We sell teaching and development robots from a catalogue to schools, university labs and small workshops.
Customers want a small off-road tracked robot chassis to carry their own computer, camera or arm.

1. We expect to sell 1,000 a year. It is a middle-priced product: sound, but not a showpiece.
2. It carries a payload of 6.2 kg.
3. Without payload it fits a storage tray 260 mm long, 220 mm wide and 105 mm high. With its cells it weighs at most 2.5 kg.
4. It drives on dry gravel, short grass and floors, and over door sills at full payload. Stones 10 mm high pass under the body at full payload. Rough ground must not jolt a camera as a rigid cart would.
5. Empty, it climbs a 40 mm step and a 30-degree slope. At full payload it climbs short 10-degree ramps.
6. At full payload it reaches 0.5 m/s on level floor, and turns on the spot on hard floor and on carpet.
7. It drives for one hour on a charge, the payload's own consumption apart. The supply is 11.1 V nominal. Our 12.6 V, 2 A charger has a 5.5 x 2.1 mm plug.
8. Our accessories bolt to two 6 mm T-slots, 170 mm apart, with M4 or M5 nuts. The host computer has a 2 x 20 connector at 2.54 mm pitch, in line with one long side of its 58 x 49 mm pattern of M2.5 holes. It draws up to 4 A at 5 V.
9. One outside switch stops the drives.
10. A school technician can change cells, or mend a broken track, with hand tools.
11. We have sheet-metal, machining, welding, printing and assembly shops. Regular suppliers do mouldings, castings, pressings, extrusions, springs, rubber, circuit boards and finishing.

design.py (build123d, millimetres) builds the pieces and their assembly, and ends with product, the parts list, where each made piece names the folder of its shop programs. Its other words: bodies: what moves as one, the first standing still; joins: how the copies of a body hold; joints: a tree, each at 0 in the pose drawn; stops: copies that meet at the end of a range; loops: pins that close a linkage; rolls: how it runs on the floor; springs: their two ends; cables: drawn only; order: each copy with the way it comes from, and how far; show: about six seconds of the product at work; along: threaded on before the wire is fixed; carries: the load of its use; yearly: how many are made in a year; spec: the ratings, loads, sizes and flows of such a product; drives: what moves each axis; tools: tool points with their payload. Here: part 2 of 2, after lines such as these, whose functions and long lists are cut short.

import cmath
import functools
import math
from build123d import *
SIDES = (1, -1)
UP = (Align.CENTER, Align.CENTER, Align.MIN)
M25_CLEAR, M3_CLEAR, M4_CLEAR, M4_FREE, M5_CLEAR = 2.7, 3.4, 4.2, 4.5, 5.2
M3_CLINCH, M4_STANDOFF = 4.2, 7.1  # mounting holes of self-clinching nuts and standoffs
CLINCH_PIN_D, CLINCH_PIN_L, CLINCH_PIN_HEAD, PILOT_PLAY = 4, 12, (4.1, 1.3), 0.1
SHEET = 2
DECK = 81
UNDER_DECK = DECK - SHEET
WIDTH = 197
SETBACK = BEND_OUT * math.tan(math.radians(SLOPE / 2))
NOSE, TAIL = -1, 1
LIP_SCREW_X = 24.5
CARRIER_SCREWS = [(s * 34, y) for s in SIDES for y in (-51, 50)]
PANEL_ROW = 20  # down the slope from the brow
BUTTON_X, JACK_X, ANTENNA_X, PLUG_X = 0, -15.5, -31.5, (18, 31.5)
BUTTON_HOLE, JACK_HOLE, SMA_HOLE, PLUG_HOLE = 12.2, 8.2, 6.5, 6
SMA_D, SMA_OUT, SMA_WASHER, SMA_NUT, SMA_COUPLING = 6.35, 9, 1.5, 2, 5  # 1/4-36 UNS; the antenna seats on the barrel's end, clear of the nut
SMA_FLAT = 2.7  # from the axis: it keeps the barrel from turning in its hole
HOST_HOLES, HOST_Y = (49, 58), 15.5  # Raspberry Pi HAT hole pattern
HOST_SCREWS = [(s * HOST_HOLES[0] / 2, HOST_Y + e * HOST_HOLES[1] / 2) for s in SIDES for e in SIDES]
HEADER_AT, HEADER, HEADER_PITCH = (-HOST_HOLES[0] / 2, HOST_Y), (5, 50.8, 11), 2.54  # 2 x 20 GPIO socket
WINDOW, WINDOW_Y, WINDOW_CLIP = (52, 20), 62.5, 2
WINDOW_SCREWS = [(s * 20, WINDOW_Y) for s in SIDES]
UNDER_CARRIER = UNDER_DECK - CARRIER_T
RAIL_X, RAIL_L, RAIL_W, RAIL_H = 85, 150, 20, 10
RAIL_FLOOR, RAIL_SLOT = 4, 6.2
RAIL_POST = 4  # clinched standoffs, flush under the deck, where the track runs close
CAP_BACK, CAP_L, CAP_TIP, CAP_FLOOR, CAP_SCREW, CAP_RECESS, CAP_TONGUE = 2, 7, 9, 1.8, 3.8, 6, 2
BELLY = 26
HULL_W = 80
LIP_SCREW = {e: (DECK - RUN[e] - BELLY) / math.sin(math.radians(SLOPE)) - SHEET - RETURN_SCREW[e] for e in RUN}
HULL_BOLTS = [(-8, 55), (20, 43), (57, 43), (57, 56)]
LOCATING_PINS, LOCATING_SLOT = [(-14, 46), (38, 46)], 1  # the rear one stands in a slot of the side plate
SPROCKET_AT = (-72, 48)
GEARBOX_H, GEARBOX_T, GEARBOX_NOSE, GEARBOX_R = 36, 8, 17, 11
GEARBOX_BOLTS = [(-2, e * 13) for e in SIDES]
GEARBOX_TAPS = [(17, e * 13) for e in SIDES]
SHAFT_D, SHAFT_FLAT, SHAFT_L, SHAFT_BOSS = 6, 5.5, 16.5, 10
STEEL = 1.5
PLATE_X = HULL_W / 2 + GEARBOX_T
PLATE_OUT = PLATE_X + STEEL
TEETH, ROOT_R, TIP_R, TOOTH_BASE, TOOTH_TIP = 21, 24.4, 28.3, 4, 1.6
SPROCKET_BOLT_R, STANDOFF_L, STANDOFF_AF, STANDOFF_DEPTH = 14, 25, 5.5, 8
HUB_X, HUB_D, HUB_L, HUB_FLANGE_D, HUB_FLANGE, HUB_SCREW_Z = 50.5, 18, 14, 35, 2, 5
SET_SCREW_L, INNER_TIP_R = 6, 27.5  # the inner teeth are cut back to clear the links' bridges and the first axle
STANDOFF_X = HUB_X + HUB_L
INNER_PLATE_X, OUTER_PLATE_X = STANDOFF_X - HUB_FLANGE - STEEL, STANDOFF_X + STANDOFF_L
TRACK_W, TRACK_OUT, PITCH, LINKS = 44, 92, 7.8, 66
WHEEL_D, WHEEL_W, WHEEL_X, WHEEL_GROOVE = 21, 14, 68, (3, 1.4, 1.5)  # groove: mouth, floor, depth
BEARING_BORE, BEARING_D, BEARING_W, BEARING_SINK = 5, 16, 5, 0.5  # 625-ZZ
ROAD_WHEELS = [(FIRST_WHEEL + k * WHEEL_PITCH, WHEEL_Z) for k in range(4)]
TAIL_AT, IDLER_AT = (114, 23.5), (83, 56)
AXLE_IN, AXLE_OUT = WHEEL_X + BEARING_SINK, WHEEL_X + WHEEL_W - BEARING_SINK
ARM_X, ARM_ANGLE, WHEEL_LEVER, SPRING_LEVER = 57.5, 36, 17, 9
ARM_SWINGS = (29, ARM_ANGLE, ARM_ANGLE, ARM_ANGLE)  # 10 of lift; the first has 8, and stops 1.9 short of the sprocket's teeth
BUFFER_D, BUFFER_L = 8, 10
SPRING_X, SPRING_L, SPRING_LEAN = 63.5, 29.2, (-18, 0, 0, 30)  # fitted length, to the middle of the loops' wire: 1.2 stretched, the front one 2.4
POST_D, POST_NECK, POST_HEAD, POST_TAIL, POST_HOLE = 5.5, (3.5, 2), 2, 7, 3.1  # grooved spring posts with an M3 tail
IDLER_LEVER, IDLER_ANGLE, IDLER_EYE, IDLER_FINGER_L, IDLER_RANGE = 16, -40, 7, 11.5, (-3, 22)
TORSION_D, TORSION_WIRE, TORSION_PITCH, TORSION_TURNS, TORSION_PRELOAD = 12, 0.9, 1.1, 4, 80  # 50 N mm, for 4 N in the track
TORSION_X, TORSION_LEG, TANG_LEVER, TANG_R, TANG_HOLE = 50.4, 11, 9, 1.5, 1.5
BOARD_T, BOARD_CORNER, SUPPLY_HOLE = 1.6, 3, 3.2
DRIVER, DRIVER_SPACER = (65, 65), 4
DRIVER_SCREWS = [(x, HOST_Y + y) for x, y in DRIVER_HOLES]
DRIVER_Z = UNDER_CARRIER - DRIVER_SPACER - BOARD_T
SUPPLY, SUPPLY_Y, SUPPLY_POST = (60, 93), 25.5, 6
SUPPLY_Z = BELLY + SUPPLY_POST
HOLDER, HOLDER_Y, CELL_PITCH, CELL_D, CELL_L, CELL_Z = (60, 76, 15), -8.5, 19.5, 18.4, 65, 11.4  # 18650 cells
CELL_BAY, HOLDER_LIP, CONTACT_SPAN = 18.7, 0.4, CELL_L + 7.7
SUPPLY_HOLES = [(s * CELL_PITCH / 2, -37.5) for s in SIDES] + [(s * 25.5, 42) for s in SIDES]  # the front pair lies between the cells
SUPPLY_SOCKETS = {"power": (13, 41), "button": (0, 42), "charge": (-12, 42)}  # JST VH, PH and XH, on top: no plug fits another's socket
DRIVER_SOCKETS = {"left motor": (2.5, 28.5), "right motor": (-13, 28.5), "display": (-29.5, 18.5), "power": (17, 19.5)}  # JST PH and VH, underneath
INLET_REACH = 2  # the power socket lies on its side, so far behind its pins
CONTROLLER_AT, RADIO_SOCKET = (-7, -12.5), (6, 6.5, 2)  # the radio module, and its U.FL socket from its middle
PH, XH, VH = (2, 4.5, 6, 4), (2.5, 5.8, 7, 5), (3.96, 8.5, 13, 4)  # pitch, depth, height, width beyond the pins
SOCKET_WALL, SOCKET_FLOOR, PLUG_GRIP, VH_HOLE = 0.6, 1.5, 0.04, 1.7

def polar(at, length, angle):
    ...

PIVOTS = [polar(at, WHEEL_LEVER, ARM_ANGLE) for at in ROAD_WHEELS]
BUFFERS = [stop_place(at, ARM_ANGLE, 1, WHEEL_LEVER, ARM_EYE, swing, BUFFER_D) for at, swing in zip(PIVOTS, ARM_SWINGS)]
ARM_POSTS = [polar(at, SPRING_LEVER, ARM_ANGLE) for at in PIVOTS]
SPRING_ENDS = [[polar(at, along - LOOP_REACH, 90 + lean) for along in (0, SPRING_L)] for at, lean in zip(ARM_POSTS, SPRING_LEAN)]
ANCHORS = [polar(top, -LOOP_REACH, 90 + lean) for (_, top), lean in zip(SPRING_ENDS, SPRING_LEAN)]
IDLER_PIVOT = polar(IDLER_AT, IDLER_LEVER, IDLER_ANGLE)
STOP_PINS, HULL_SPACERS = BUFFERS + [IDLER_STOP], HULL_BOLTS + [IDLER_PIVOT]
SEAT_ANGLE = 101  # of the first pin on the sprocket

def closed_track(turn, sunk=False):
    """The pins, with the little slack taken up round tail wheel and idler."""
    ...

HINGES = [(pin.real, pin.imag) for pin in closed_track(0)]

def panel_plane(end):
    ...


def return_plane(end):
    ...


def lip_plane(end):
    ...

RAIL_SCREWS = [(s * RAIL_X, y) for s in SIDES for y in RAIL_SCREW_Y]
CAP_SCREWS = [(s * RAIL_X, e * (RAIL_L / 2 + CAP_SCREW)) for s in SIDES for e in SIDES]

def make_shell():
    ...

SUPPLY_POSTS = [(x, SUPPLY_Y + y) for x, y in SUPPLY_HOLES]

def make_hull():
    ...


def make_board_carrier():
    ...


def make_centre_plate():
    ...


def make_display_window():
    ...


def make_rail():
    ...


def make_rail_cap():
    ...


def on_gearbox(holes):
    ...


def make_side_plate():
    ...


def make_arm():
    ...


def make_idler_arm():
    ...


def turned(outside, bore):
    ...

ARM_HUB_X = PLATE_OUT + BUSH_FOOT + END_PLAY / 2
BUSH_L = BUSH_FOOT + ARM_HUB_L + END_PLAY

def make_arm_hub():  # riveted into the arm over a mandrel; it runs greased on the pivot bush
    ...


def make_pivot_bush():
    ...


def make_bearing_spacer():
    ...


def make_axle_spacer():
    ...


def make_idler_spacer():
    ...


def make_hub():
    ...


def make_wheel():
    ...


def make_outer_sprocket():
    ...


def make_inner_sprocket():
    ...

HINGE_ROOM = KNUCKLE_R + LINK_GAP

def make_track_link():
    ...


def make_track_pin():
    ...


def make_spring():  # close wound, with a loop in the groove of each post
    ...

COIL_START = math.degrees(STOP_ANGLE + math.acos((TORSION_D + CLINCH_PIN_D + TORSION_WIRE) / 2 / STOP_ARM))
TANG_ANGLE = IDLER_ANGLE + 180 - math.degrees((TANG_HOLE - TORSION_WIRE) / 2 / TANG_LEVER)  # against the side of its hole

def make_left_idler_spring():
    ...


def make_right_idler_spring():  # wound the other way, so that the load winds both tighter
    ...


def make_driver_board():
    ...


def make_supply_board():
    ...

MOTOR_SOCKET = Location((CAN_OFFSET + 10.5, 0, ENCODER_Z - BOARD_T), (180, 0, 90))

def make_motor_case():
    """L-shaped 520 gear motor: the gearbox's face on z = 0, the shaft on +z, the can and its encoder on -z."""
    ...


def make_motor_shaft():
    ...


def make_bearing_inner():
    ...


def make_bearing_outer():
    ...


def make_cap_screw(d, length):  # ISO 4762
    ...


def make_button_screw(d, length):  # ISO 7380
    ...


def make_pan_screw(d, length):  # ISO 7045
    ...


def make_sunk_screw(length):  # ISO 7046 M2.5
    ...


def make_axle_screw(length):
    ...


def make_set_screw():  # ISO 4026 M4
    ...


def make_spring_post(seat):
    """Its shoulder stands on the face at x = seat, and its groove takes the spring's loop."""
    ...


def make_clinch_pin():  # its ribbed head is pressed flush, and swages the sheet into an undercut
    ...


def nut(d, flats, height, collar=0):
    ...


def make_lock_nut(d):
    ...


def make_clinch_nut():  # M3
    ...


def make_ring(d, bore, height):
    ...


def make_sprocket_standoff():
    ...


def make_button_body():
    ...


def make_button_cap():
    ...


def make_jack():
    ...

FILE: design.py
def make_antenna_socket():
    with BuildPart() as socket:
        add(turned([(1.5, -10), (1.5, -6), (2.5, -6), (2.5, -3), (SMA_D / 2, -3), (SMA_D / 2, SMA_OUT)], 0))
        with Locations((0, SMA_FLAT + SMA_D / 2, -SHEET)):
            Box(SMA_D, SMA_D, SHEET + SMA_OUT, align=UP, mode=Mode.SUBTRACT)
        with Locations((0, 0, -SHEET - 2)):
            add(nut(4, 8, 2))
    return socket.part


def make_antenna():
    with BuildPart() as antenna:
        add(turned([(4.6, 0), (4.6, 2), (4.2, 24.5), (3.6, 25.7), (2, 26.3)], 0))
        Cylinder(SMA_D / 2, SMA_COUPLING, align=UP, mode=Mode.SUBTRACT)
    return antenna.part


def make_hole_plug():
    with BuildPart() as plug:
        add(turned([(2.45, -7), (3.3, -2.4), (2.95, -SHEET), (2.95, 0)], 3.9))
        with Locations((0, 0, -7)), PolarLocations(3, 4):
            Box(3, 1.2, 6.2, align=UP, mode=Mode.SUBTRACT)
        with BuildSketch(Plane.XZ):
            with BuildLine():
                Polyline((0, 1.4), (0, 0), (4, 0), (4, 0.3))
                TangentArc((0, 1.4), (4, 0.3), tangent=(1, 0))
            make_face()
        revolve(axis=Axis.Z)
    return plug.part


def make_display():
    with BuildPart() as display:
        with BuildSketch():
            RectangleRounded(46, 14, 1)
            with Locations(*[(x, 0) for x, y in WINDOW_SCREWS]):
                Circle(M25_CLEAR / 2, mode=Mode.SUBTRACT)
        extrude(amount=-BOARD_T)
        Box(30, 11.5, 1.5, align=UP)  # glass
    return display.part


def make_header():
    with BuildPart() as header:
        Box(*HEADER, align=UP)
        with BuildSketch(Plane.XY.offset(HEADER[2])):
            with GridLocations(HEADER_PITCH, HEADER_PITCH, 2, 20):
                Rectangle(1.2, 1.2)
        extrude(amount=-6.5, mode=Mode.SUBTRACT)
    return header.part


def make_socket(ways, family):  # a keyed shroud, without its pins and latch
    pitch, depth, height, ends = family
    width = (ways - 1) * pitch + ends
    with BuildPart() as socket:
        Box(width, depth, height, align=UP)
        with Locations((0, 0, SOCKET_FLOOR)):
            Box(width - 2 * SOCKET_WALL, depth - 2 * SOCKET_WALL, height, align=UP, mode=Mode.SUBTRACT)
        with Locations((0, depth / 2, SOCKET_FLOOR)):
            Box(pitch, 2, height, align=UP, mode=Mode.SUBTRACT)  # keyway
    return socket.part


def make_plug(ways, family):
    pitch, depth, height, ends = family
    with BuildPart() as plug:
        with Locations((0, 0, SOCKET_FLOOR)):
            Box((ways - 1) * pitch + ends - 2 * SOCKET_WALL + PLUG_GRIP, depth - 2 * SOCKET_WALL + PLUG_GRIP, height, align=UP)
        with Locations((0, depth / 2 - 0.5, SOCKET_FLOOR)):
            Box(pitch - 0.2, 1, height, align=UP)  # key
    return plug.part


def make_cell_holder():
    with BuildPart() as holder:
        Box(*HOLDER, align=UP)
        with Locations((0, 0, CELL_Z)), GridLocations(CELL_PITCH, 0, 3, 1):
            Cylinder(CELL_BAY / 2, CELL_L + 8, rotation=(90, 0, 0), mode=Mode.SUBTRACT)
            Box(CELL_D - 2 * HOLDER_LIP, CELL_L + 8, CELL_D, align=UP, mode=Mode.SUBTRACT)
        with GridLocations(CELL_PITCH, CONTACT_SPAN, 3, 2):
            Box(5, 0.3, CELL_Z, align=UP, mode=Mode.SUBTRACT)  # slots for the contacts' tails
        with Locations((0, 0, CELL_Z - 4)):
            Box(HOLDER[0], 36, CELL_D, align=UP, mode=Mode.SUBTRACT)  # room for fingers
        with Locations(*[(x, y - HOLDER_Y) for x, y in SUPPLY_HOLES[:2]]):
            Cylinder(3.5, HOLDER[2], align=UP, mode=Mode.SUBTRACT)  # way in for the board's screws
    return holder.part


def make_cell_contacts():
    """Six leaves that stand on the holder's end walls and press on the cells."""
    with BuildPart() as leaf:
        with BuildSketch(Plane.YZ):
            Polygon((0, -CELL_Z), (0.3, -CELL_Z), (0.3, 3), (3.9, 0.8), (3.9, -2), (2.4, -3.8), (2.6, -4), (4.2, -2.1), (4.2, 1), (0, 3.5), align=None)
        extrude(amount=2.5, both=True)
    with BuildPart() as contacts:
        with Locations((0, 0, CELL_Z)), GridLocations(CELL_PITCH, 0, 3, 1), PolarLocations(0, 2), Locations((0, -CELL_L / 2 - 4)):
            add(leaf.part)
    return contacts.part


def make_cell():
    return turned([(8.8, 0), (9.2, 0.5), (9.2, 63.3), (8.8, 63.8), (3.3, 63.8), (3.3, CELL_L)], 0)


# Places. Lists run left side first, then right; front to rear within a side.
def across(side, x, at, way=1, turn=0):
    """At x from the middle, with z pointing outward (way 1) or inward (-1); turn: where x points in the side view."""
    return Plane((side * x, *at), x_dir=(0, *polar((0, 0), 1, turn)), z_dir=(side * way, 0, 0)).location


def both(x, places, way=1, turn=0):
    return [across(side, x, at, way, turn) for side in SIDES for at in places]


def flat(x, places, way=1, turn=0):
    """A steel blank with its inner face at x: the same way up on both sides, so that it lies turned over on one."""
    return [across(1, side * (x + STEEL / 2) - way * STEEL / 2, at, way, turn) for side in SIDES for at in places]


def level(z, places, flip=False):
    return [Location((x, y, z), (180 * flip, 0, 0)) for x, y in places]


def on_panel(x, z=0):
    return panel_plane(TAIL).location * Pos(x, PANEL_ROW - SETBACK, z)


def link_place(side, k):
    """The same link serves both sides, so the right track runs the other way round."""
    a, b = (HINGES[k], HINGES[k + 1])[::side]
    ahead, inward = Vector(0, b[0] - a[0], b[1] - a[1]), Vector(-side, 0, 0)
    return Plane((side * TRACK_OUT, *a), x_dir=inward, z_dir=inward.cross(ahead)).location


TURN = SEAT_ANGLE + 7.5 * 360 / TEETH  # a tooth that carries a bolt and the set screw
SPROCKET_BOLTS = [polar(SPROCKET_AT, SPROCKET_BOLT_R, TURN + k * 120) for k in range(3)]
ARM_WHEELS, ALL_PIVOTS = ROAD_WHEELS + [IDLER_AT], PIVOTS + [IDLER_PIVOT]
WHEELS = ARM_WHEELS + [TAIL_AT]
LINK_PLACES = [link_place(side, k) for side in SIDES for k in range(LINKS)]
BEARING_PLACES = [across(side, x, at) for side in SIDES for at in WHEELS for x in (AXLE_IN, AXLE_OUT - BEARING_W)]
SPRING_PLACES = [[Location((side * SPRING_X, *at), (lean, 0, 90)) for (at, _), lean in zip(SPRING_ENDS, SPRING_LEAN)] for side in SIDES]
LIP_SCREWS = [lip_plane(e).location * Pos(s * LIP_SCREW_X, LIP_SCREW[e] - SETBACK) for e in (NOSE, TAIL) for s in SIDES]
DRIVER_AT, SUPPLY_AT = Location((0, HOST_Y, DRIVER_Z)), Location((0, SUPPLY_Y, SUPPLY_Z))
HOLDER_AT = SUPPLY_AT * Pos(0, HOLDER_Y, BOARD_T)
CELL_PLACES = [HOLDER_AT * Pos(k * CELL_PITCH, 0, CELL_Z) * Rot(90, 0, 0) * Rot(0, 180 * k, 0) * Pos(0, 0, -CELL_L / 2) for k in (-1, 0, 1)]
UNDER_DRIVER = {name: DRIVER_AT * Pos(*at) * Rot(180, 0, 0) for name, at in DRIVER_SOCKETS.items()}
UNDER_DRIVER["display"] *= Rot(0, 0, -90)  # pin 1, ground, lies towards the nose
UNDER_DRIVER["power"] *= Pos(0, -INLET_REACH, VH[1] / 2) * Rot(90, 0, 0)
ON_SUPPLY = {name: SUPPLY_AT * Pos(*at, BOARD_T) for name, at in SUPPLY_SOCKETS.items()}
MOTOR_PORTS = [UNDER_DRIVER["left motor"], UNDER_DRIVER["right motor"]]
ENCODER_PORTS = [place * MOTOR_SOCKET for place in both(PLATE_X, [SPROCKET_AT])]

if __name__ == "__main__":
    link, pin, spring, wheel, arm = make_track_link(), make_track_pin(), make_spring(), make_wheel(), make_arm()
    inner_ring, outer_ring = make_bearing_inner(), make_bearing_outer()

    def copies(piece, places):
        return [place * piece for place in places]

    assembly = Compound(children=[
        Location() * make_hull(),  # Hull-1
        Location() * make_shell(),  # Shell-1
        *copies(make_cap_screw(3, 6), LIP_SCREWS),  # Shell screw
        *copies(make_clinch_nut(), [p * Pos(0, 0, -2 * SHEET) * Rot(180, 0, 0) for p in LIP_SCREWS]),  # Shell nut
        *copies(make_ring(M3_CLINCH, 3, RAIL_POST), level(UNDER_DECK, RAIL_SCREWS)),  # Rail post
        *copies(make_rail(), level(DECK, [(s * RAIL_X, 0) for s in SIDES])),  # Rail
        *copies(make_cap_screw(3, 6), level(DECK + RAIL_FLOOR, RAIL_SCREWS)),  # Rail screw
        *copies(make_rail_cap(), [Location((s * RAIL_X, e * RAIL_L / 2, DECK), (0, 0, 90 - 90 * e)) for s in SIDES for e in SIDES]),  # Rail cap
        *copies(make_cap_screw(3, 4), level(DECK + CAP_FLOOR, CAP_SCREWS)),  # Cap screw
        Location((0, 0, UNDER_CARRIER)) * make_board_carrier(),  # Board carrier-1
        *copies(make_cap_screw(3, 6), level(DECK, CARRIER_SCREWS)),  # Deck screw
        Location((0, 0, UNDER_DECK)) * make_centre_plate(),  # Centre plate-1
        *copies(make_sunk_screw(5), level(DECK, HOST_SCREWS)),  # Plate screw
        *copies(make_ring(5, M25_CLEAR, DRIVER_SPACER), level(DRIVER_Z + BOARD_T, DRIVER_SCREWS)),  # Board spacer
        *copies(make_pan_screw(2.5, 8), level(DRIVER_Z, DRIVER_SCREWS, True)),  # Board screw
        *copies(make_lock_nut(2.5), level(UNDER_CARRIER - BOARD_T, WINDOW_SCREWS, True)),  # Board nut
        DRIVER_AT * make_driver_board(),  # Driver board-1
        Location((*HEADER_AT, DRIVER_Z + BOARD_T)) * make_header(),  # Host socket-1
        Location((0, WINDOW_Y, UNDER_DECK)) * make_display_window(),  # Display window-1
        *copies(make_sunk_screw(10), level(DECK, WINDOW_SCREWS)),  # Window screw
        Location((0, WINDOW_Y, UNDER_CARRIER)) * make_display(),  # Display-1
        on_panel(BUTTON_X) * make_button_body(),  # Power switch-1
        on_panel(BUTTON_X) * make_button_cap(),  # Power button-1
        on_panel(BUTTON_X, -SHEET - 3) * nut(12, 14, 3),  # Switch nut-1
        on_panel(JACK_X) * make_jack(),  # Charge jack-1
        on_panel(JACK_X, -SHEET - 2) * nut(8, 10, 2),  # Jack nut-1
        on_panel(ANTENNA_X) * make_antenna_socket(),  # Antenna socket-1
        on_panel(ANTENNA_X) * make_ring(9.6, SMA_HOLE, SMA_WASHER),  # Antenna washer-1
        on_panel(ANTENNA_X, SMA_WASHER) * nut(SMA_D, 8, SMA_NUT),  # Antenna nut-1
        on_panel(ANTENNA_X, SMA_OUT - SMA_COUPLING) * make_antenna(),  # Antenna-1
        *copies(make_hole_plug(), [on_panel(x) for x in PLUG_X]),  # Hole plug
        *copies(make_ring(M3_CLINCH, 3, SUPPLY_POST), level(BELLY, SUPPLY_POSTS)),  # Supply post
        SUPPLY_AT * make_supply_board(),  # Supply board-1
        *copies(make_button_screw(3, 6), level(SUPPLY_Z + BOARD_T, SUPPLY_POSTS)),  # Supply screw
        HOLDER_AT * make_cell_holder(),  # Cell holder-1
        HOLDER_AT * make_cell_contacts(),  # Cell contacts-1
        *copies(make_cell(), CELL_PLACES),  # Cell
        *copies(make_socket(6, PH), MOTOR_PORTS),  # Motor socket
        *copies(make_plug(6, PH), MOTOR_PORTS + ENCODER_PORTS),  # Motor plug
        UNDER_DRIVER["power"] * make_socket(2, VH),  # Power inlet-1
        ON_SUPPLY["power"] * make_socket(2, VH),  # Power socket-1
        *copies(make_plug(2, VH), [UNDER_DRIVER["power"], ON_SUPPLY["power"]]),  # Power plug
        ON_SUPPLY["button"] * make_socket(2, PH),  # Button socket-1
        ON_SUPPLY["button"] * make_plug(2, PH),  # Button plug-1
        ON_SUPPLY["charge"] * make_socket(2, XH),  # Charge socket-1
        ON_SUPPLY["charge"] * make_plug(2, XH),  # Charge plug-1
        UNDER_DRIVER["display"] * make_socket(4, PH),  # Display socket-1
        UNDER_DRIVER["display"] * make_plug(4, PH),  # Display plug-1
        *copies(make_ring(M4_STANDOFF, 4, SHEET + GEARBOX_T), both(HULL_W / 2 - SHEET, HULL_SPACERS)),  # Hull spacer
        *copies(make_clinch_pin(), both(HULL_W / 2 - SHEET, LOCATING_PINS)),  # Locating pin
        *copies(make_cap_screw(4, 8), both(PLATE_OUT, HULL_BOLTS)),  # Hull bolt
        *copies(make_side_plate(), flat(PLATE_X, [(0, 0)])),  # Side plate
        *copies(make_motor_case(), both(PLATE_X, [SPROCKET_AT])),  # Gear motor
        *copies(make_motor_shaft(), both(PLATE_X, [SPROCKET_AT], 1, TURN)),  # Motor shaft
        *copies(make_pan_screw(3, 8), both(PLATE_OUT, on_gearbox(GEARBOX_TAPS))),  # Motor screw
        *copies(make_cap_screw(3, 16), both(PLATE_OUT, on_gearbox(GEARBOX_BOLTS))),  # Gearbox screw
        *copies(make_clinch_nut(), both(HULL_W / 2 - SHEET, on_gearbox(GEARBOX_BOLTS), -1)),  # Gearbox nut
        *copies(make_hub(), both(HUB_X, [SPROCKET_AT], 1, TURN)),  # Hub
        *copies(make_set_screw(), [p * Pos(SHAFT_FLAT - SHAFT_D / 2 + SET_SCREW_L, 0, HUB_SCREW_Z) * Rot(0, 90, 0) for p in both(HUB_X, [SPROCKET_AT], 1, TURN)]),  # Set screw
        *copies(make_inner_sprocket(), both(INNER_PLATE_X, [SPROCKET_AT], 1, TURN)),  # Inner sprocket
        *copies(make_outer_sprocket(), both(OUTER_PLATE_X, [SPROCKET_AT], 1, TURN)),  # Outer sprocket
        *copies(make_sprocket_standoff(), both(STANDOFF_X, SPROCKET_BOLTS)),  # Sprocket standoff
        *copies(make_pan_screw(3, 8), both(INNER_PLATE_X, SPROCKET_BOLTS, -1)),  # Hub screw
        *copies(make_pan_screw(3, 8), both(OUTER_PLATE_X + STEEL, SPROCKET_BOLTS)),  # Sprocket screw
        *copies(make_pivot_bush(), both(PLATE_OUT, ALL_PIVOTS)),  # Pivot bush
        *copies(make_ring(9, 4.3, 0.8), both(PLATE_OUT + BUSH_L, ALL_PIVOTS)),  # Pivot washer
        *copies(make_button_screw(4, 20), both(PLATE_OUT + BUSH_L + 0.8, ALL_PIVOTS)),  # Pivot screw
        *copies(make_lock_nut(4), both(PLATE_X, PIVOTS, -1)),  # Pivot nut
        *copies(arm, flat(ARM_X, PIVOTS, 1, ARM_ANGLE)),  # Arm
        *copies(make_idler_arm(), flat(ARM_X, [IDLER_PIVOT], -1, IDLER_ANGLE)),  # Idler arm
        *copies(make_arm_hub(), both(ARM_HUB_X, ALL_PIVOTS)),  # Arm hub
        *copies(make_clinch_pin(), both(PLATE_X, STOP_PINS)),  # Stop pin
        *copies(make_ring(BUFFER_D, CLINCH_PIN_D - 0.1, BUFFER_L), both(PLATE_OUT, BUFFERS)),  # Buffer
        *copies(make_spring_post(ARM_X + STEEL), both(ARM_X + STEEL, ARM_POSTS)),  # Spring post
        *copies(make_spring_post(PLATE_OUT), both(PLATE_OUT, ANCHORS)),  # Spring anchor
        *copies(make_lock_nut(3), both(ARM_X, ARM_POSTS, -1) + both(PLATE_X, ANCHORS, -1)),  # Post nut
        *copies(spring, [row[0] for row in SPRING_PLACES]),  # Front spring
        *copies(spring, [place for row in SPRING_PLACES for place in row[1:]]),  # Spring
        across(1, TORSION_X, IDLER_PIVOT, 1, COIL_START) * make_left_idler_spring(),  # Left idler spring-1
        across(-1, TORSION_X, IDLER_PIVOT, 1, COIL_START) * make_right_idler_spring(),  # Right idler spring-1
        *copies(wheel, both(WHEEL_X, WHEELS)),  # Wheel
        *copies(inner_ring, BEARING_PLACES),  # Inner ring
        *copies(outer_ring, BEARING_PLACES),  # Outer ring
        *copies(make_bearing_spacer(), both(AXLE_IN + BEARING_W, WHEELS)),  # Bearing spacer
        *copies(make_axle_spacer(), both(ARM_X + STEEL, ARM_WHEELS)),  # Axle spacer
        *copies(make_idler_spacer(), both(PLATE_OUT, [TAIL_AT])),  # Idler spacer
        *copies(make_axle_screw(30), both(AXLE_OUT, ARM_WHEELS)),  # Axle screw
        *copies(make_axle_screw(40), both(AXLE_OUT, [TAIL_AT])),  # Idler screw
        *copies(make_lock_nut(5), both(ARM_X, ARM_WHEELS, -1) + both(PLATE_X, [TAIL_AT], -1)),  # Axle nut

        *copies(link, LINK_PLACES),  # Track link
        *copies(pin, [place * Rot(0, 90, 0) for place in LINK_PLACES]),  # Track pin
    ])


def made(folder, material, finish, **more):
    return {"folder": folder, "material": material, "finish": finish, **more}


def bought(name, material, finish, grams, *threads, **more):
    return {"bought": name, "material": material, "finish": finish, "grams": grams, **({"threads": list(threads)} if threads else {}), **more}


def black(name):
    return {"bought": name, "finish": "blackened steel"}


def thread(male, d, pitch, start, end):
    return {"male": male, "d": d, "pitch": pitch, "from": list(start), "to": list(end)}


def axial(male, d, pitch, z0, z1):
    return thread(male, d, pitch, (0, 0, z0), (0, 0, z1))


def tapped(places, depth):
    return [thread(False, 3, 0.5, (x, y, z), (x, y, z - depth)) for x, y, z in places]


MOTOR = "L-shaped 520 gear motor with flat spur gearbox 30:1, 12 V 5.2 W, 365 rpm, 11-pulse Hall encoder, 6-core lead"
SWITCH = "panel push button 12 mm, latching, flush, 2 A"
JACK = "DC barrel socket, panel 5.5 x 2.1, M8, 24 V 3 A"
CELL_HOLDER = "battery holder 3 x 18650 for board mounting, leaf contacts, 10 A"
CLINCH_PIN = f"self-clinching pilot pin {CLINCH_PIN_D} x {CLINCH_PIN_L}, flush head, hardened stainless"
PAN_SCREW = {"bought": "ISO7045 M3x8", "finish": "steel"}  # one screw serves the whole drive
ANODISED = "#242527 anodised"
PIECES = {
    "Hull": made("hull", "aluminium 5052-H32", "#26272a paint"),
    "Shell": made("shell", "aluminium 5052-H32", "#2e2f32 paint"),
    "Board carrier": made("board_carrier", "aluminium 5052-H32", ANODISED),
    "Centre plate": made("centre_plate", "phenolic laminate", "#1c1c1e plastic"),
    "Display window": made("display_window", "acrylic", "#45464b plastic"),
    "Rail": made("rail", "aluminium 6063-T6", ANODISED),
    "Rail cap": made("rail_cap", "PA12", "#34322f plastic"),
    "Side plate": made("side_plate", "stainless steel 304", "blackened steel"),
    "Arm": made("arm", "stainless steel 304", "blackened steel"),
    "Idler arm": made("idler_arm", "stainless steel 304", "blackened steel"),
    "Arm hub": made("arm_hub", "mild steel S235", "blackened steel", set=True),
    "Inner sprocket": made("inner_sprocket", "stainless steel 304", "blackened steel"),
    "Outer sprocket": made("outer_sprocket", "stainless steel 304", "blackened steel"),
    "Hub": made("hub", "aluminium 6061-T6", "aluminium"),
    "Pivot bush": made("pivot_bush", "brass C360", "black oxide"),
    "Bearing spacer": made("bearing_spacer", "aluminium 6061-T6", "aluminium"),
    "Axle spacer": made("axle_spacer", "aluminium 6061-T6", ANODISED),
    "Idler spacer": made("idler_spacer", "aluminium 6061-T6", ANODISED),
    "Wheel": made("wheel", "acetal (POM)", "#161617 plastic"),
    "Spring": made("spring", "stainless steel 304", "blackened steel"),
    "Front spring": made("front_spring", "stainless steel 304", "blackened steel"),
    "Left idler spring": made("left_idler_spring", "stainless steel 304", "stainless steel"),
    "Right idler spring": made("right_idler_spring", "stainless steel 304", "stainless steel"),
    "Track link": made("track_link", "acetal (POM)", "#1f2023 plastic"),
    "Track pin": made("track_pin", "stainless steel 304", "blackened steel"),
    "Driver board": made("driver_board", "FR4", "black plastic"),
    "Supply board": made("supply_board", "FR4", "blue plastic"),
    "Gear motor": bought(MOTOR, "steel", "zinc steel", 140, *tapped([(x, y, 0) for x, y in GEARBOX_TAPS], GEARBOX_T)),
    "Motor shaft": bought(MOTOR, "steel", "steel", 5),
    "Inner ring": {"bought": "BEARING 625"},
    "Outer ring": {"bought": "BEARING 625"},
    "Power switch": bought(SWITCH, "stainless steel 304", "stainless steel", 5, axial(True, 12, 0.75, 0, -12)),
    "Power button": bought(SWITCH, "stainless steel 304", "stainless steel", 0.8),
    "Switch nut": bought("panel nut M12x0.75", "brass", "nickel", 1.1, axial(False, 12, 0.75, 0, 3)),
    "Charge jack": bought(JACK, "brass", "nickel", 3.5, axial(True, 8, 0.75, 0, -8), inside="black plastic"),
    "Jack nut": bought("panel nut M8x0.75", "brass", "nickel", 0.6, axial(False, 8, 0.75, 0, 2)),
    "Antenna socket": bought("SMA bulkhead socket with U.FL lead", "brass", "gold", 3, axial(True, SMA_D, 0.706, 0, SMA_OUT)),
    "Antenna washer": bought("SMA washer 6.5 x 9.6 x 1.5", "brass", "gold", 0.5),
    "Antenna nut": bought("SMA panel nut 1/4-36", "brass", "gold", 0.4, axial(False, SMA_D, 0.706, 0, SMA_NUT)),
    "Antenna": bought("stub antenna 2.4 GHz, SMA", "TPE", "black plastic", 4, axial(False, SMA_D, 0.706, 0, SMA_COUPLING)),
    "Hole plug": bought("hole plug 6 mm, domed head 8, panel 2", "pa66", "#2c2c2e plastic", 0.2),
    "Display": bought("OLED display module 0.91 inch, 128 x 32, I2C, 3.3 V 20 mA, 4-core lead", "glass", "black plastic", 3),
    "Host socket": bought("pin header, female 2x20, 2.54 mm pitch, 11 mm high", "pbt", "black plastic", 3),
    "Motor socket": bought("JST PH socket, 6 ways, 2 A", "pa66", "white plastic", 0.3),
    "Motor plug": bought("JST PH plug, 6 ways, 2 A", "pa66", "white plastic", 0.3),
    "Power inlet": bought("JST VH socket, side entry, 2 ways, 10 A", "pa66", "white plastic", 0.8),
    "Power socket": bought("JST VH socket, 2 ways, 10 A", "pa66", "white plastic", 0.7),
    "Power plug": bought("JST VH plug, 2 ways, 10 A", "pa66", "white plastic", 0.9),
    "Button socket": bought("JST PH socket, 2 ways, 2 A", "pa66", "white plastic", 0.1),
    "Button plug": bought("JST PH plug, 2 ways, 2 A", "pa66", "white plastic", 0.1),
    "Charge socket": bought("JST XH socket, 2 ways, 3 A", "pa66", "white plastic", 0.3),
    "Charge plug": bought("JST XH plug, 2 ways, 3 A", "pa66", "white plastic", 0.2),
    "Display socket": bought("JST PH socket, 4 ways, 2 A", "pa66", "white plastic", 0.2),
    "Display plug": bought("JST PH plug, 4 ways, 2 A", "pa66", "white plastic", 0.2),
    "Cell holder": bought(CELL_HOLDER, "pa66", "black plastic", 18),
    "Cell contacts": bought(CELL_HOLDER, "phosphor bronze", "nickel", 1.5, flexible=True),
    "Cell": {"bought": "CELL 18650", "finish": "blue plastic", "grams": 45},
    "Board spacer": bought("round spacer M2.5 x 4, bore 2.7, outside 5, nylon", "pa66", "white plastic", 0.1),
    "Sprocket standoff": bought("hexagon standoff M3 x 25, female-female, 5.5 across flats, brass", "brass", "brass", 4.8, axial(False, 3, 0.5, 0, 8), axial(False, 3, 0.5, 25, 17)),
    "Locating pin": bought(CLINCH_PIN, "stainless steel 420", "blackened steel", 1.2),
    "Stop pin": bought(CLINCH_PIN, "stainless steel 420", "blackened steel", 1.2),
    "Buffer": bought("polyurethane buffer sleeve 8 x 4 x 10, 90 Shore A", "TPU", "black rubber", 0.5),
    "Spring post": bought("post for tension springs, grooved, hexagon socket, M3, 5.5 x 7.5", "steel", "blackened steel", 1.5, axial(True, 3, 0.5, 0, -POST_TAIL)),
    "Spring anchor": bought("post for tension springs, grooved, hexagon socket, M3, 5.5 x 17", "steel", "blackened steel", 3.3, axial(True, 3, 0.5, 0, -POST_TAIL)),
    "Axle nut": bought("nylon-insert lock nut DIN 985 M5", "steel", "zinc steel", 1.3, axial(False, 5, 0.8, 0, 5)),
    "Axle screw": bought("thin wide head socket screw M5x30", "steel", "blackened steel", 5, axial(True, 5, 0.8, 0, -30)),
    "Idler screw": bought("thin wide head socket screw M5x40", "steel", "blackened steel", 6.3, axial(True, 5, 0.8, 0, -40)),
    "Plate screw": bought("countersunk screw, cross recess, ISO 7046 M2.5x5", "steel", "steel", 0.2, axial(True, 2.5, 0.45, -1.2, -5)),
    "Window screw": bought("countersunk screw, cross recess, ISO 7046 M2.5x10", "steel", "steel", 0.4, axial(True, 2.5, 0.45, -1.2, -10)),
    "Shell screw": black("ISO4762 M3x6"), "Deck screw": black("ISO4762 M3x6"), "Gearbox screw": black("ISO4762 M3x16"),
    "Rail screw": black("ISO4762 M3x6"), "Cap screw": black("ISO4762 M3x4"), "Board screw": {"bought": "ISO7045 M2.5x8"},
    "Hull bolt": black("ISO4762 M4x8"), "Pivot screw": black("ISO7380 M4x20"), "Supply screw": black("ISO7380 M3x6"),
    "Motor screw": PAN_SCREW, "Hub screw": PAN_SCREW, "Sprocket screw": PAN_SCREW,
    "Set screw": black("ISO4026 M4x6"), "Pivot washer": black("ISO7089 M4"), "Board nut": {"bought": "ISO10511 M2.5"},
    "Post nut": black("ISO10511 M3"), "Pivot nut": black("ISO10511 M4"),
    "Shell nut": {"bought": "CLINCH M3"}, "Gearbox nut": {"bought": "CLINCH M3"}, "Hull spacer": black("STANDOFF M4x10"), "Supply post": {"bought": "STANDOFF M3x6"},
    "Rail post": {"bought": f"STANDOFF M3x{RAIL_POST}"},
}
HAND = {1: "left", -1: "right"}
STATIONS = ["road wheel 1", "road wheel 2", "road wheel 3", "road wheel 4", "idler", "tail wheel"]


def names(piece, first, last=None):
    return [f"{piece}-{k}" for k in range(first, (last or first) + 1)]


def sided(piece, side, count, skip=0):
    """The names of one side's copies of a piece."""
    first = skip + 1 + (count if side < 0 else 0)
    return names(piece, first, first + count - 1)


def xyz(vector):
    return [round(v, 4) for v in vector]


def put(copies, way, travel):
    return {"put": [copies] if isinstance(copies, str) else list(copies), "from": xyz(way), "travel": travel}


def path(copies, *moves):
    return {"put": copies, "path": [xyz(move) for move in moves]}


def group(name, first, *steps):
    return {"group": name, "steps": [{"put": [first]}, *steps]}


def hinge(name, on, side, x, at, **more):
    return {"name": name, "type": "hinge", "on": on, "moves": name, "at": [side * x, *at], "axis": [1, 0, 0], **more}


@functools.cache
def kinks(turn, sunk=False):
    """The angle from each link to the next when the sprocket has turned so far."""
    pins = closed_track(turn, sunk)
    return [math.degrees(cmath.phase((c - b) / (b - a))) for a, b, c in zip(pins, pins[1:], pins[2:])]


def link_angles(hand, turn, sunk=False):
    return {f"{hand} link {k + 2}": round(now - drawn, 3) for k, (now, drawn) in enumerate(zip(kinks(turn, sunk), kinks(0)))}


ABOVE, BELOW = (0, 0, 1), (0, 0, -1)
PAYLOAD = 6.2  # kg
VOLTS, MOTOR_AMPS, MOTOR_RPM = 11.1, 0.8, 365  # pack; rated current; free speed at 12 V
MOST_AMPS = 8.5  # from the pack
MOTOR_RATED, MOTOR_PEAK = 0.165, 0.45  # N m at the sprocket: at the rated current, and stalled at 2 A
CLOSING_LINK, CLOSING_SWING = 31, 40  # the track is closed on the free run ahead of the tail wheel
LINK_BEND, TRACK_FLOAT = (-15, 42), (-0.9, 0.6)
bodies = {"frame": [], "button": ["Power button-1"]}
joins, stops, springs, drives, loops = [], [], [], [], []
panel_out = panel_plane(TAIL).z_dir
joints = [{"name": "button", "type": "slide", "on": "frame", "moves": "button", "at": xyz(on_panel(BUTTON_X).position), "axis": xyz(-panel_out), "range": [0, 1.5]}]  # latches inside the switch
order = [{"put": ["Hull-1"]}, put(names("Supply post", 1, 4), BELOW, 10)]
clinched = {side: sided("Hull spacer", side, 5) + sided("Locating pin", side, 2) for side in SIDES}
order += [path(copies, (-side * way_in, 0, 0), (0, 0, 60)) for side in SIDES for copies, way_in in ((sided("Gearbox nut", side, 2), 2), (clinched[side], CLINCH_PIN_L + 1))]

for side in SIDES:
    hand, out, inward = HAND[side], (side, 0, 0), (-side, 0, 0)

    def of(piece, count=1, skip=0):
        return sided(piece, side, count, skip)

    sprocket, coils = f"{hand} sprocket", of("Front spring") + of("Spring", 3)
    bodies[sprocket] = of("Motor shaft") + of("Hub") + of("Set screw") + of("Inner sprocket") + of("Outer sprocket") + of("Sprocket standoff", 3) + of("Hub screw", 3) + of("Sprocket screw", 3)
    joints.append(hinge(sprocket, "frame", side, PLATE_X, SPROCKET_AT))
    drives.append({"joint": sprocket, "by": of("Gear motor") + of("Motor shaft"), "rated": MOTOR_RATED, "peak": MOTOR_PEAK, "speed": MOTOR_RPM * 6})
    unit = [put(of("Stop pin", 5), inward, 15), put(of("Buffer", 4), out, 15), put(of("Spring anchor", 4), out, 10), put(of("Post nut", 4, 8), inward, 10),
            put(of("Gear motor") + of("Motor shaft"), inward, 25), put(of("Motor screw", 2), out, 10), put(of("Motor plug", 1, 2), inward, 10)]
    joins.append([*of("Motor plug", 1, 2), *of("Gear motor"), "press"])
    joins += [[pin, *of("Side plate"), "press"] for pin in of("Stop pin", 5)]  # clinched into the sheet
    joins += [[buffer, pin, "press"] for buffer, pin in zip(of("Buffer", 4), of("Stop pin", 5))]

    for k, station in enumerate(STATIONS):
        name, carrier = f"{hand} {station}", "frame"
        wheel, inner, outer, between = of("Wheel", 6)[k], of("Inner ring", 12)[2 * k:2 * k + 2], of("Outer ring", 12)[2 * k:2 * k + 2], of("Bearing spacer", 6)[k]
        bodies[name] = [wheel, *outer]
        joins += [[ring, wheel, "press"] for ring in outer]
        order.append(group(name, wheel, put([inner[0], outer[0]], inward, 8), put(between, out, 12), put([inner[1], outer[1]], out, 8)))
        if k < len(ARM_WHEELS):
            carrier, arm = (f"{hand} arm {k + 1}", of("Arm", 4)[k]) if k < len(ROAD_WHEELS) else (f"{hand} idler arm", *of("Idler arm"))
            axle, spacer, axle_nut, hub, bush, washer, screw_ = [of(piece, 5)[k] for piece in ("Axle screw", "Axle spacer", "Axle nut", "Arm hub", "Pivot bush", "Pivot washer", "Pivot screw")]
            bodies[carrier] = [arm, hub, axle, spacer, axle_nut, between, *inner]
            joins.append([hub, arm, "stake"])
            order.append(group(f"{carrier} riveted", arm, put(hub, inward, 5)))
            axle_steps = [put("@" + name, inward, 35), put(spacer, inward, 20), put(f"@{carrier} riveted", inward, 12), put(axle_nut, inward, 10)]
            pivot_steps = [put(bush, out, 5), put("@" + carrier, out, 25), put(washer, out, 10), put(screw_, out, 25)]  # the bush is greased first
        if k < len(ROAD_WHEELS):
            post, post_nut = of("Spring post", 4)[k], of("Post nut", 4)[k]
            bodies[carrier] += [post, post_nut]
            joints.append(hinge(carrier, "frame", side, ARM_X, PIVOTS[k], axis=[-1, 0, 0], range=[0, ARM_SWINGS[k]]))
            stops += [{"joint": carrier, "at": angle, "between": [arm, of("Buffer", 4)[k]]} for angle in (0, ARM_SWINGS[k])]
            springs.append({"copy": coils[k], "from": [carrier, [side * SPRING_X, *SPRING_ENDS[k][0]]], "to": ["frame", [side * SPRING_X, *SPRING_ENDS[k][1]]]})
            order.append(group(carrier, axle, *axle_steps, put(post, out, 10), put(post_nut, inward, 10)))
            unit += [*pivot_steps, put(of("Pivot nut", 4)[k], inward, 10)]
        elif station == "idler":
            spring, leg_tip = f"{hand.capitalize()} idler spring-1", polar(polar(IDLER_PIVOT, TORSION_D / 2, COIL_START), TORSION_LEG, COIL_START - 90)
            risen = {f"{hand} arm {j + 1}": swing for j, swing in enumerate(ARM_SWINGS)} | link_angles(hand, 0, True)  # the track lets it out only as the road wheels rise
            joints.append(hinge(carrier, "frame", side, ARM_X, IDLER_PIVOT, axis=[-1, 0, 0], range=list(IDLER_RANGE), after=risen))
            stops += [{"joint": carrier, "at": angle, "between": [arm, of("Stop pin", 5)[k]]} for angle in IDLER_RANGE]
            springs.append({"copy": spring, "from": ["frame", [side * TORSION_X, *leg_tip]], "to": [carrier, [side * (ARM_X + STEEL), *polar(IDLER_PIVOT, TANG_LEVER, TANG_ANGLE)]]})
            order.append(group(carrier, axle, *axle_steps, put(spring, inward, 12)))
            tensioner = pivot_steps  # its screw goes into a hull spacer; then the spring's leg is hooked over the stop pin
        else:
            order.append(group(f"{hand} tail axle", *of("Idler screw"), put("@" + name, inward, 45), put(of("Idler spacer"), inward, 30)))
            unit += [put(f"@{hand} tail axle", out, 15), put(of("Axle nut", 1, 10), inward, 10)]
        joints.append(hinge(name, carrier, side, WHEEL_X + WHEEL_W / 2, WHEELS[k]))
    unit.append(put(coils, out, 25))

    # The screws of sprocket, hub, motor, side plate and idler pivot go in with threadlocker
    order.append(group(sprocket, *of("Hub"), put(of("Inner sprocket"), inward, 15), put(of("Sprocket standoff", 3), out, 5), put(of("Hub screw", 3), inward, 15),
                       put(of("Outer sprocket"), out, 5), put(of("Sprocket screw", 3), out, 10)))
    order.append(group(f"{hand} side", *of("Side plate"), *unit))
    order += [put(f"@{hand} side", out, 50), put(of("Hull bolt", 4), out, 50), put(of("Gearbox screw", 2), out, 20), *tensioner,
              put("@" + sprocket, out, 40), put(of("Set screw"), (0, *polar((0, 0), 1, TURN)), 30)]

    # The track is pinned as a flat strip, in a comb jig that lines up its bores and backs the press. It is wrapped on with the tail axle slack,
    # and closed with one pin, which can be driven out again from the inside; the tail axle is then drawn back until the idler leaves its stop
    links, pins = of("Track link", LINKS), of("Track pin", LINKS)
    laid = [put(links[k % LINKS], Plane(link_place(side, k % LINKS)).z_dir, 12) for k in range(CLOSING_LINK + side, CLOSING_LINK + side * LINKS, side)]
    at = Plane(link_place(side, CLOSING_LINK))  # the last link hooks over the lugs before it and swings up
    hooked = path([links[CLOSING_LINK]], Plane(at.location * Rot(-CLOSING_SWING, 0, 0)).y_dir * 2 * HINGE_ROOM, Vector(out) * 50)
    hooked["turn"] = {"at": xyz(at.origin), "axis": xyz(at.x_dir), "angle": -CLOSING_SWING}
    order.append(group(f"{hand} track", *laid[0]["put"], *laid[1:], hooked, put([pin for pin in pins if pin != pins[CLOSING_LINK]], out, 45)))
    order += [{"put": [f"@{hand} track"], "in_place": "wound"}, put(pins[CLOSING_LINK], out, 45)]
    chain = [f"{hand} link {k + 1}" for k in range(LINKS)]
    bodies |= {name: [link, pin] for name, link, pin in zip(chain, links, pins)}
    joints.append({**hinge(chain[0], sprocket, side, TRACK_OUT, HINGES[0], axis=list(out), range=list(TRACK_FLOAT)), "type": "slide"})
    stops += [{"joint": chain[0], "at": at, "between": [links[0], *of(plate)]} for at, plate in zip(TRACK_FLOAT, ("Inner sprocket", "Outer sprocket"))]
    for before, name, at, kink in zip(chain, chain[1:], HINGES[1:], kinks(0)):
        joints.append(hinge(name, before, side, TRACK_OUT - TRACK_W / 2, at, limp=True, range=[round(limit - kink, 1) for limit in LINK_BEND]))
    loops.append({"between": [chain[-1], chain[0]], "at": [side * (TRACK_OUT - TRACK_W / 2), *HINGES[0]], "axis": [1, 0, 0]})
    joins += [[pin, link, "press"] for pin, link in zip(pins, links)]
    joins += [[copy, "Hull-1", "press"] for copy in clinched[side] + of("Gearbox nut", 2)]  # clinched into the sheet

order += [
    group("supply", "Supply board-1", put(["Power socket-1", "Button socket-1", "Charge socket-1"], ABOVE, 10), put(["Cell holder-1", "Cell contacts-1"], ABOVE, 10)),
    put("@supply", ABOVE, 55), put(names("Supply screw", 1, 4), ABOVE, 50), put(names("Cell", 1, 3), ABOVE, 50),
    group("driver", "Driver board-1", put("Host socket-1", ABOVE, 5), put([*names("Motor socket", 1, 2), "Power inlet-1", "Display socket-1"], BELOW, 5),
          put(names("Board screw", 1, 4), BELOW, 12), put(names("Board spacer", 1, 4), ABOVE, 8)),
    # The window's screws only touch the acrylic; their nuts draw the display against the carrier and lock them in its threads
    group("carrier", "Board carrier-1", put("Display window-1", ABOVE, 5), put(names("Window screw", 1, 2), ABOVE, 20),
          put("Display-1", BELOW, 10), put(names("Board nut", 1, 2), BELOW, 8), put("@driver", BELOW, 20), put("Display plug-1", BELOW, 10)),
    # Button and jack come with their leads and crimped contacts, which pass panel and nut before they are pushed into their plugs
    # The rails' screws go in with threadlocker, at 0.5 N m. The rail caps carry nothing: their screws go in with threadlocker, at 0.3 N m
    group("top", "Shell-1",
          *[path(names("Shell nut", first, first + 1), return_plane(end).z_dir * -4, return_plane(end).y_dir * 40) for first, end in ((1, NOSE), (3, TAIL))], put(names("Rail post", 1, 4), BELOW, 6),
          put(names("Rail", 1, 2), ABOVE, 10), put(names("Rail screw", 1, 4), ABOVE, 15), put(names("Rail cap", 1, 4), ABOVE, 12), put(names("Cap screw", 1, 4), ABOVE, 15),
          put(["Power switch-1", "Power button-1"], panel_out, 28), put("Switch nut-1", -panel_out, 22),
          put("Charge jack-1", panel_out, 20), put("Jack nut-1", -panel_out, 15),
          put("Antenna socket-1", -panel_out, 12), put("Antenna washer-1", panel_out, 10), put("Antenna nut-1", panel_out, 10), put("Antenna-1", panel_out, 10),
          put(names("Hole plug", 1, 2), panel_out, 10),
          # The antenna's lead is pressed onto the radio module from above, through the open deck, before the centre plate covers it
          put("@carrier", BELOW, 10), put(names("Deck screw", 1, 4), ABOVE, 10), put("Centre plate-1", ABOVE, 10), put(names("Plate screw", 1, 4), ABOVE, 10),
          # The shell now stands on its tail behind the hull, where the leads of both reach across
          path(["Power plug-1"], (0, VH[2] + 1, 0), (0, 0, -30)), put(names("Motor plug", 1, 2), BELOW, 10)),
    put(["Power plug-2", "Button plug-1", "Charge plug-1"], ABOVE, 15), put("@top", ABOVE, 70),
    put(names("Shell screw", 1, 2), lip_plane(NOSE).z_dir, 10), put(names("Shell screw", 3, 4), lip_plane(TAIL).z_dir, 10),
]
joins += [[copy, "Hull-1", "press"] for copy in names("Supply post", 1, 4)]  # clinched into the sheet, like the shell's nuts
joins += [[copy, "Shell-1", "press"] for copy in names("Shell nut", 1, 4) + names("Rail post", 1, 4)]
joins += [[copy, "Shell-1", "snap"] for copy in names("Hole plug", 1, 2)]
joins += [[copy, "Driver board-1", "solder"] for copy in ["Host socket-1", "Power inlet-1", "Display socket-1", *names("Motor socket", 1, 2)]]
joins += [[copy, "Supply board-1", "solder"] for copy in ["Cell holder-1", "Power socket-1", "Button socket-1", "Charge socket-1"]]  # by their pins and contact tails
mated = [(f"{kind} plug-{k}", f"{kind} socket-{k}") for kind, k in (("Motor", 1), ("Motor", 2), ("Button", 1), ("Charge", 1), ("Display", 1))]
mated += [("Power plug-1", "Power inlet-1"), ("Power plug-2", "Power socket-1")]
joins += [[plug, socket, "press"] for plug, socket in mated]  # ribs hold them, and they pull out by hand
joins += [[cell, "Cell holder-1", "snap"] for cell in names("Cell", 1, 3)] + [["Cell contacts-1", "Supply board-1", "solder"]]


def cores(place, ways, pitch, z):
    """Where each core of a lead leaves a plug or a row of lugs, and which way."""
    return [((place * Pos((k - (ways - 1) / 2) * pitch, 0, z)).position, Plane(place).z_dir * math.copysign(1, z)) for k in range(ways)]


def plugged(place, ways, family):
    return cores(place, ways, family[0], family[2] + SOCKET_FLOOR)


def lead(d, colours, starts, ends, *via):
    """Cores in a round bundle that runs through these points."""
    line = [sum((at for at, _ in row), Vector()) / len(row) for row in (starts, ends)]
    line[1:1] = map(Vector, via)
    radius = 0.52 * d / math.sin(math.pi / len(colours)) if len(colours) > 1 else 0
    sections, across = [], starts[0][0] - line[0] if radius else Vector(1, 0, 0)
    for before, at, after in zip(line, line[1:], line[2:]):
        heading = ((at - before).normalized() + (after - at).normalized()).normalized()
        across -= heading * across.dot(heading)
        sections.append(Plane(at, x_dir=across, z_dir=heading))
    wires = []
    for k, (colour, (start, leaves), (end, enters)) in enumerate(zip(colours, starts, ends)):
        between = [(section.from_local_coords(polar((0, 0), radius, 360 * k / len(colours))), section.z_dir) for section in sections]
        wires.append({"d": d, "finish": f"{colour} plastic", "through": [["frame", xyz(at), xyz(way)] for at, way in [(start, leaves), *between, (end, -enters)]]})
    return wires


def handed(side, points):
    return [(side * x, y, z) for x, y, z in points]


# Rails and what they feed
#   VBAT  11.1 V, 3 x 18650 of 10 A in series; 3S protection with thermistor, which cuts out at 8.75 A, and a 10 A fuse on the supply board;
#         charged at 12.6 V 2 A by the jack lead (22 AWG, XH)
#   VIN   VBAT behind the supply board's MOSFET, by the power lead (16 AWG, VH, 10 A); the button lead (24 AWG, PH) switches its gate, which stops the drives.
#         At most 8.5 A: both motors stalled 4, the 5 V converter 2.5, the bus servos 2
#   5 V   step-down converter on the driver board, 5 A: host socket 4, lidar and PWM servo sockets 1
#   3.3 V its own converter, from VIN or USB, 2 A, of which 0.5 is used: controller, card, motion sensor and compass, current monitor, encoders, display
#   Motors: one DRV8871 bridge each, 3.6 A peak, limited to 2 A; they take 0.8 A rated and 2 A stalled; cores 1 and 6 of the motor leads (24 AWG).
#           A resettable fuse in each holds 1.1 A for good and the 1.5 A of a laden turn for its seconds, and opens on a blocked track
#   Encoders: 3.3 V, ground and two Hall channels to the controller's inputs; cores 2 to 5 of the motor leads
#   Display: 3.3 V, ground and I2C by the display lead. Antenna: coaxial lead to the controller's U.FL socket
#   Payload: two bus servo sockets on VIN behind a 2 A resettable fuse, and sockets for a PWM servo (PH, 3 ways), a lidar (ZH, 4) and I2C with two spare pins (ZH, 6),
#            under the driver board; none takes the display's or a motor's plug. Their cables leave by the carrier's front opening, with the centre plate off
PAIR, MOTOR_CORES = ["red", "black"], ["red", "black", "yellow", "green", "blue", "white"]
# Each lead from shell to hull lies in a loop, so that the shell lifts clear and the plugs and cells can be reached
POWER_LOOP = [(21, 66, 57), (31, 62, 51), (34, 52, 40), (34, 36, 36), (34, 22, 38), (34, 18, 48), (34, 28, 56), (34, 46, 58), (33, 60, 62), (25, 67, 65.5)]
BUTTON_LOOP = [(-7, 75, 44), (-20, 74, 40), (-30, 65, 40), (-32, 54, 39), (-32, 36, 38), (-32, 30, 44), (-32, 37, 50), (-31, 54, 52), (-20, 59, 52), (-6, 62, 52)]
CHARGE_LOOP = [(-23, 78, 49), (-33, 71, 41), (-35.8, 56, 35), (-35.8, 33, 35), (-35.8, 25, 44), (-35.8, 34, 53), (-35, 55, 56), (-27, 65, 57), (-16, 67, 54)]
MOTOR_LOOP = [(4, -57, 48), (8, -70, 55), (17, -74, 62), (24, -66, 70), (25, -46, 71), (19, -30, 67), (11, -17, 59), (10, 10, 57)]
cables = lead(2.2, PAIR, plugged(ON_SUPPLY["power"], 2, VH), plugged(UNDER_DRIVER["power"], 2, VH)[::-1], *POWER_LOOP)
cables += lead(1.2, ["yellow", "black"], cores(on_panel(BUTTON_X), 2, 5, -23), plugged(ON_SUPPLY["button"], 2, PH), *BUTTON_LOOP)
cables += lead(1.4, PAIR, cores(on_panel(JACK_X), 2, 4, -15), plugged(ON_SUPPLY["charge"], 2, XH), *CHARGE_LOOP)
cables += lead(1, ["black", "red", "yellow", "blue"], cores(Location((-9, WINDOW_Y - 5.5, UNDER_CARRIER)), 4, HEADER_PITCH, -BOARD_T), plugged(UNDER_DRIVER["display"], 4, PH),
               (-13, 56, 65), (-23, 50, 58), (-28.5, 41, 56.5))
cables += lead(1.13, ["grey"], cores(on_panel(ANTENNA_X), 1, 0, -10), [((DRIVER_AT * Pos(*CONTROLLER_AT, BOARD_T) * Pos(*RADIO_SOCKET)).position, Vector(0, 1, 0))],
               (-24, 77, 59), (-6, 62, 70), (-3, 50, 74.3), (-3, 30, 75.5))
for side, motor, board_end in zip(SIDES, ENCODER_PORTS, MOTOR_PORTS):
    cables += lead(1.1, MOTOR_CORES, plugged(motor, 6, PH), plugged(board_end, 6, PH), *handed(side, MOTOR_LOOP), (board_end.position.X, 36, 56.5))


def driving(pitches, seconds):
    """So many links ahead."""
    turn = pitches * 360 / TEETH
    move = {"roll": round(pitches * PITCH, 2)}
    for hand in HAND.values():
        move[f"{hand} sprocket"] = round(turn, 3)
        move |= link_angles(hand, turn)
        move |= {f"{hand} {station}": round(math.degrees(pitches * PITCH / (WHEEL_D / 2))) for station in STATIONS}
        move |= {f"{hand} arm {k + 1}": round(max(2, swing * (1 - abs(pitches - 1.5 - 1.25 * k) / 1.25)), 1) for k, swing in enumerate(ARM_SWINGS)}
    return {"move": move, "seconds": seconds, "steady": True}


AHEAD = [k / 4 for k in range(28)]
product = {
    "name": "Tracked robot base",
    "yearly": 1000,
    "pieces": PIECES,
    "bodies": bodies,
    "joins": joins,
    "joints": joints,
    "stops": stops,
    "springs": springs,
    "drives": drives,
    "loops": loops,
    "order": order,
    "cables": cables,
    "rolls": {"along": [0, -1, 0], "wheels": []},  # the tracks lie on the floor and carry it along, and it steers by their difference
    "tools": [{"on": "Shell-1", "at": [0, 0, DECK + RAIL_H], "payload_kg": PAYLOAD}],
    "carries": [{"on": names("Rail", 1, 2), "newtons": round(PAYLOAD * 9.81)}],
    "spec": {"size": [231, WIDTH, None], "grams": 2100 + 3 * 45, "volts": VOLTS, "watts": round(2 * MOTOR_AMPS * VOLTS + 1.5), "run_hours": 1},
    "show": [{"move": {"button": 1.5}, "seconds": 0.4}, *[driving(at, 0.11) for at in AHEAD], *[driving(at, 0.085) for at in AHEAD[-2::-1]]],
}
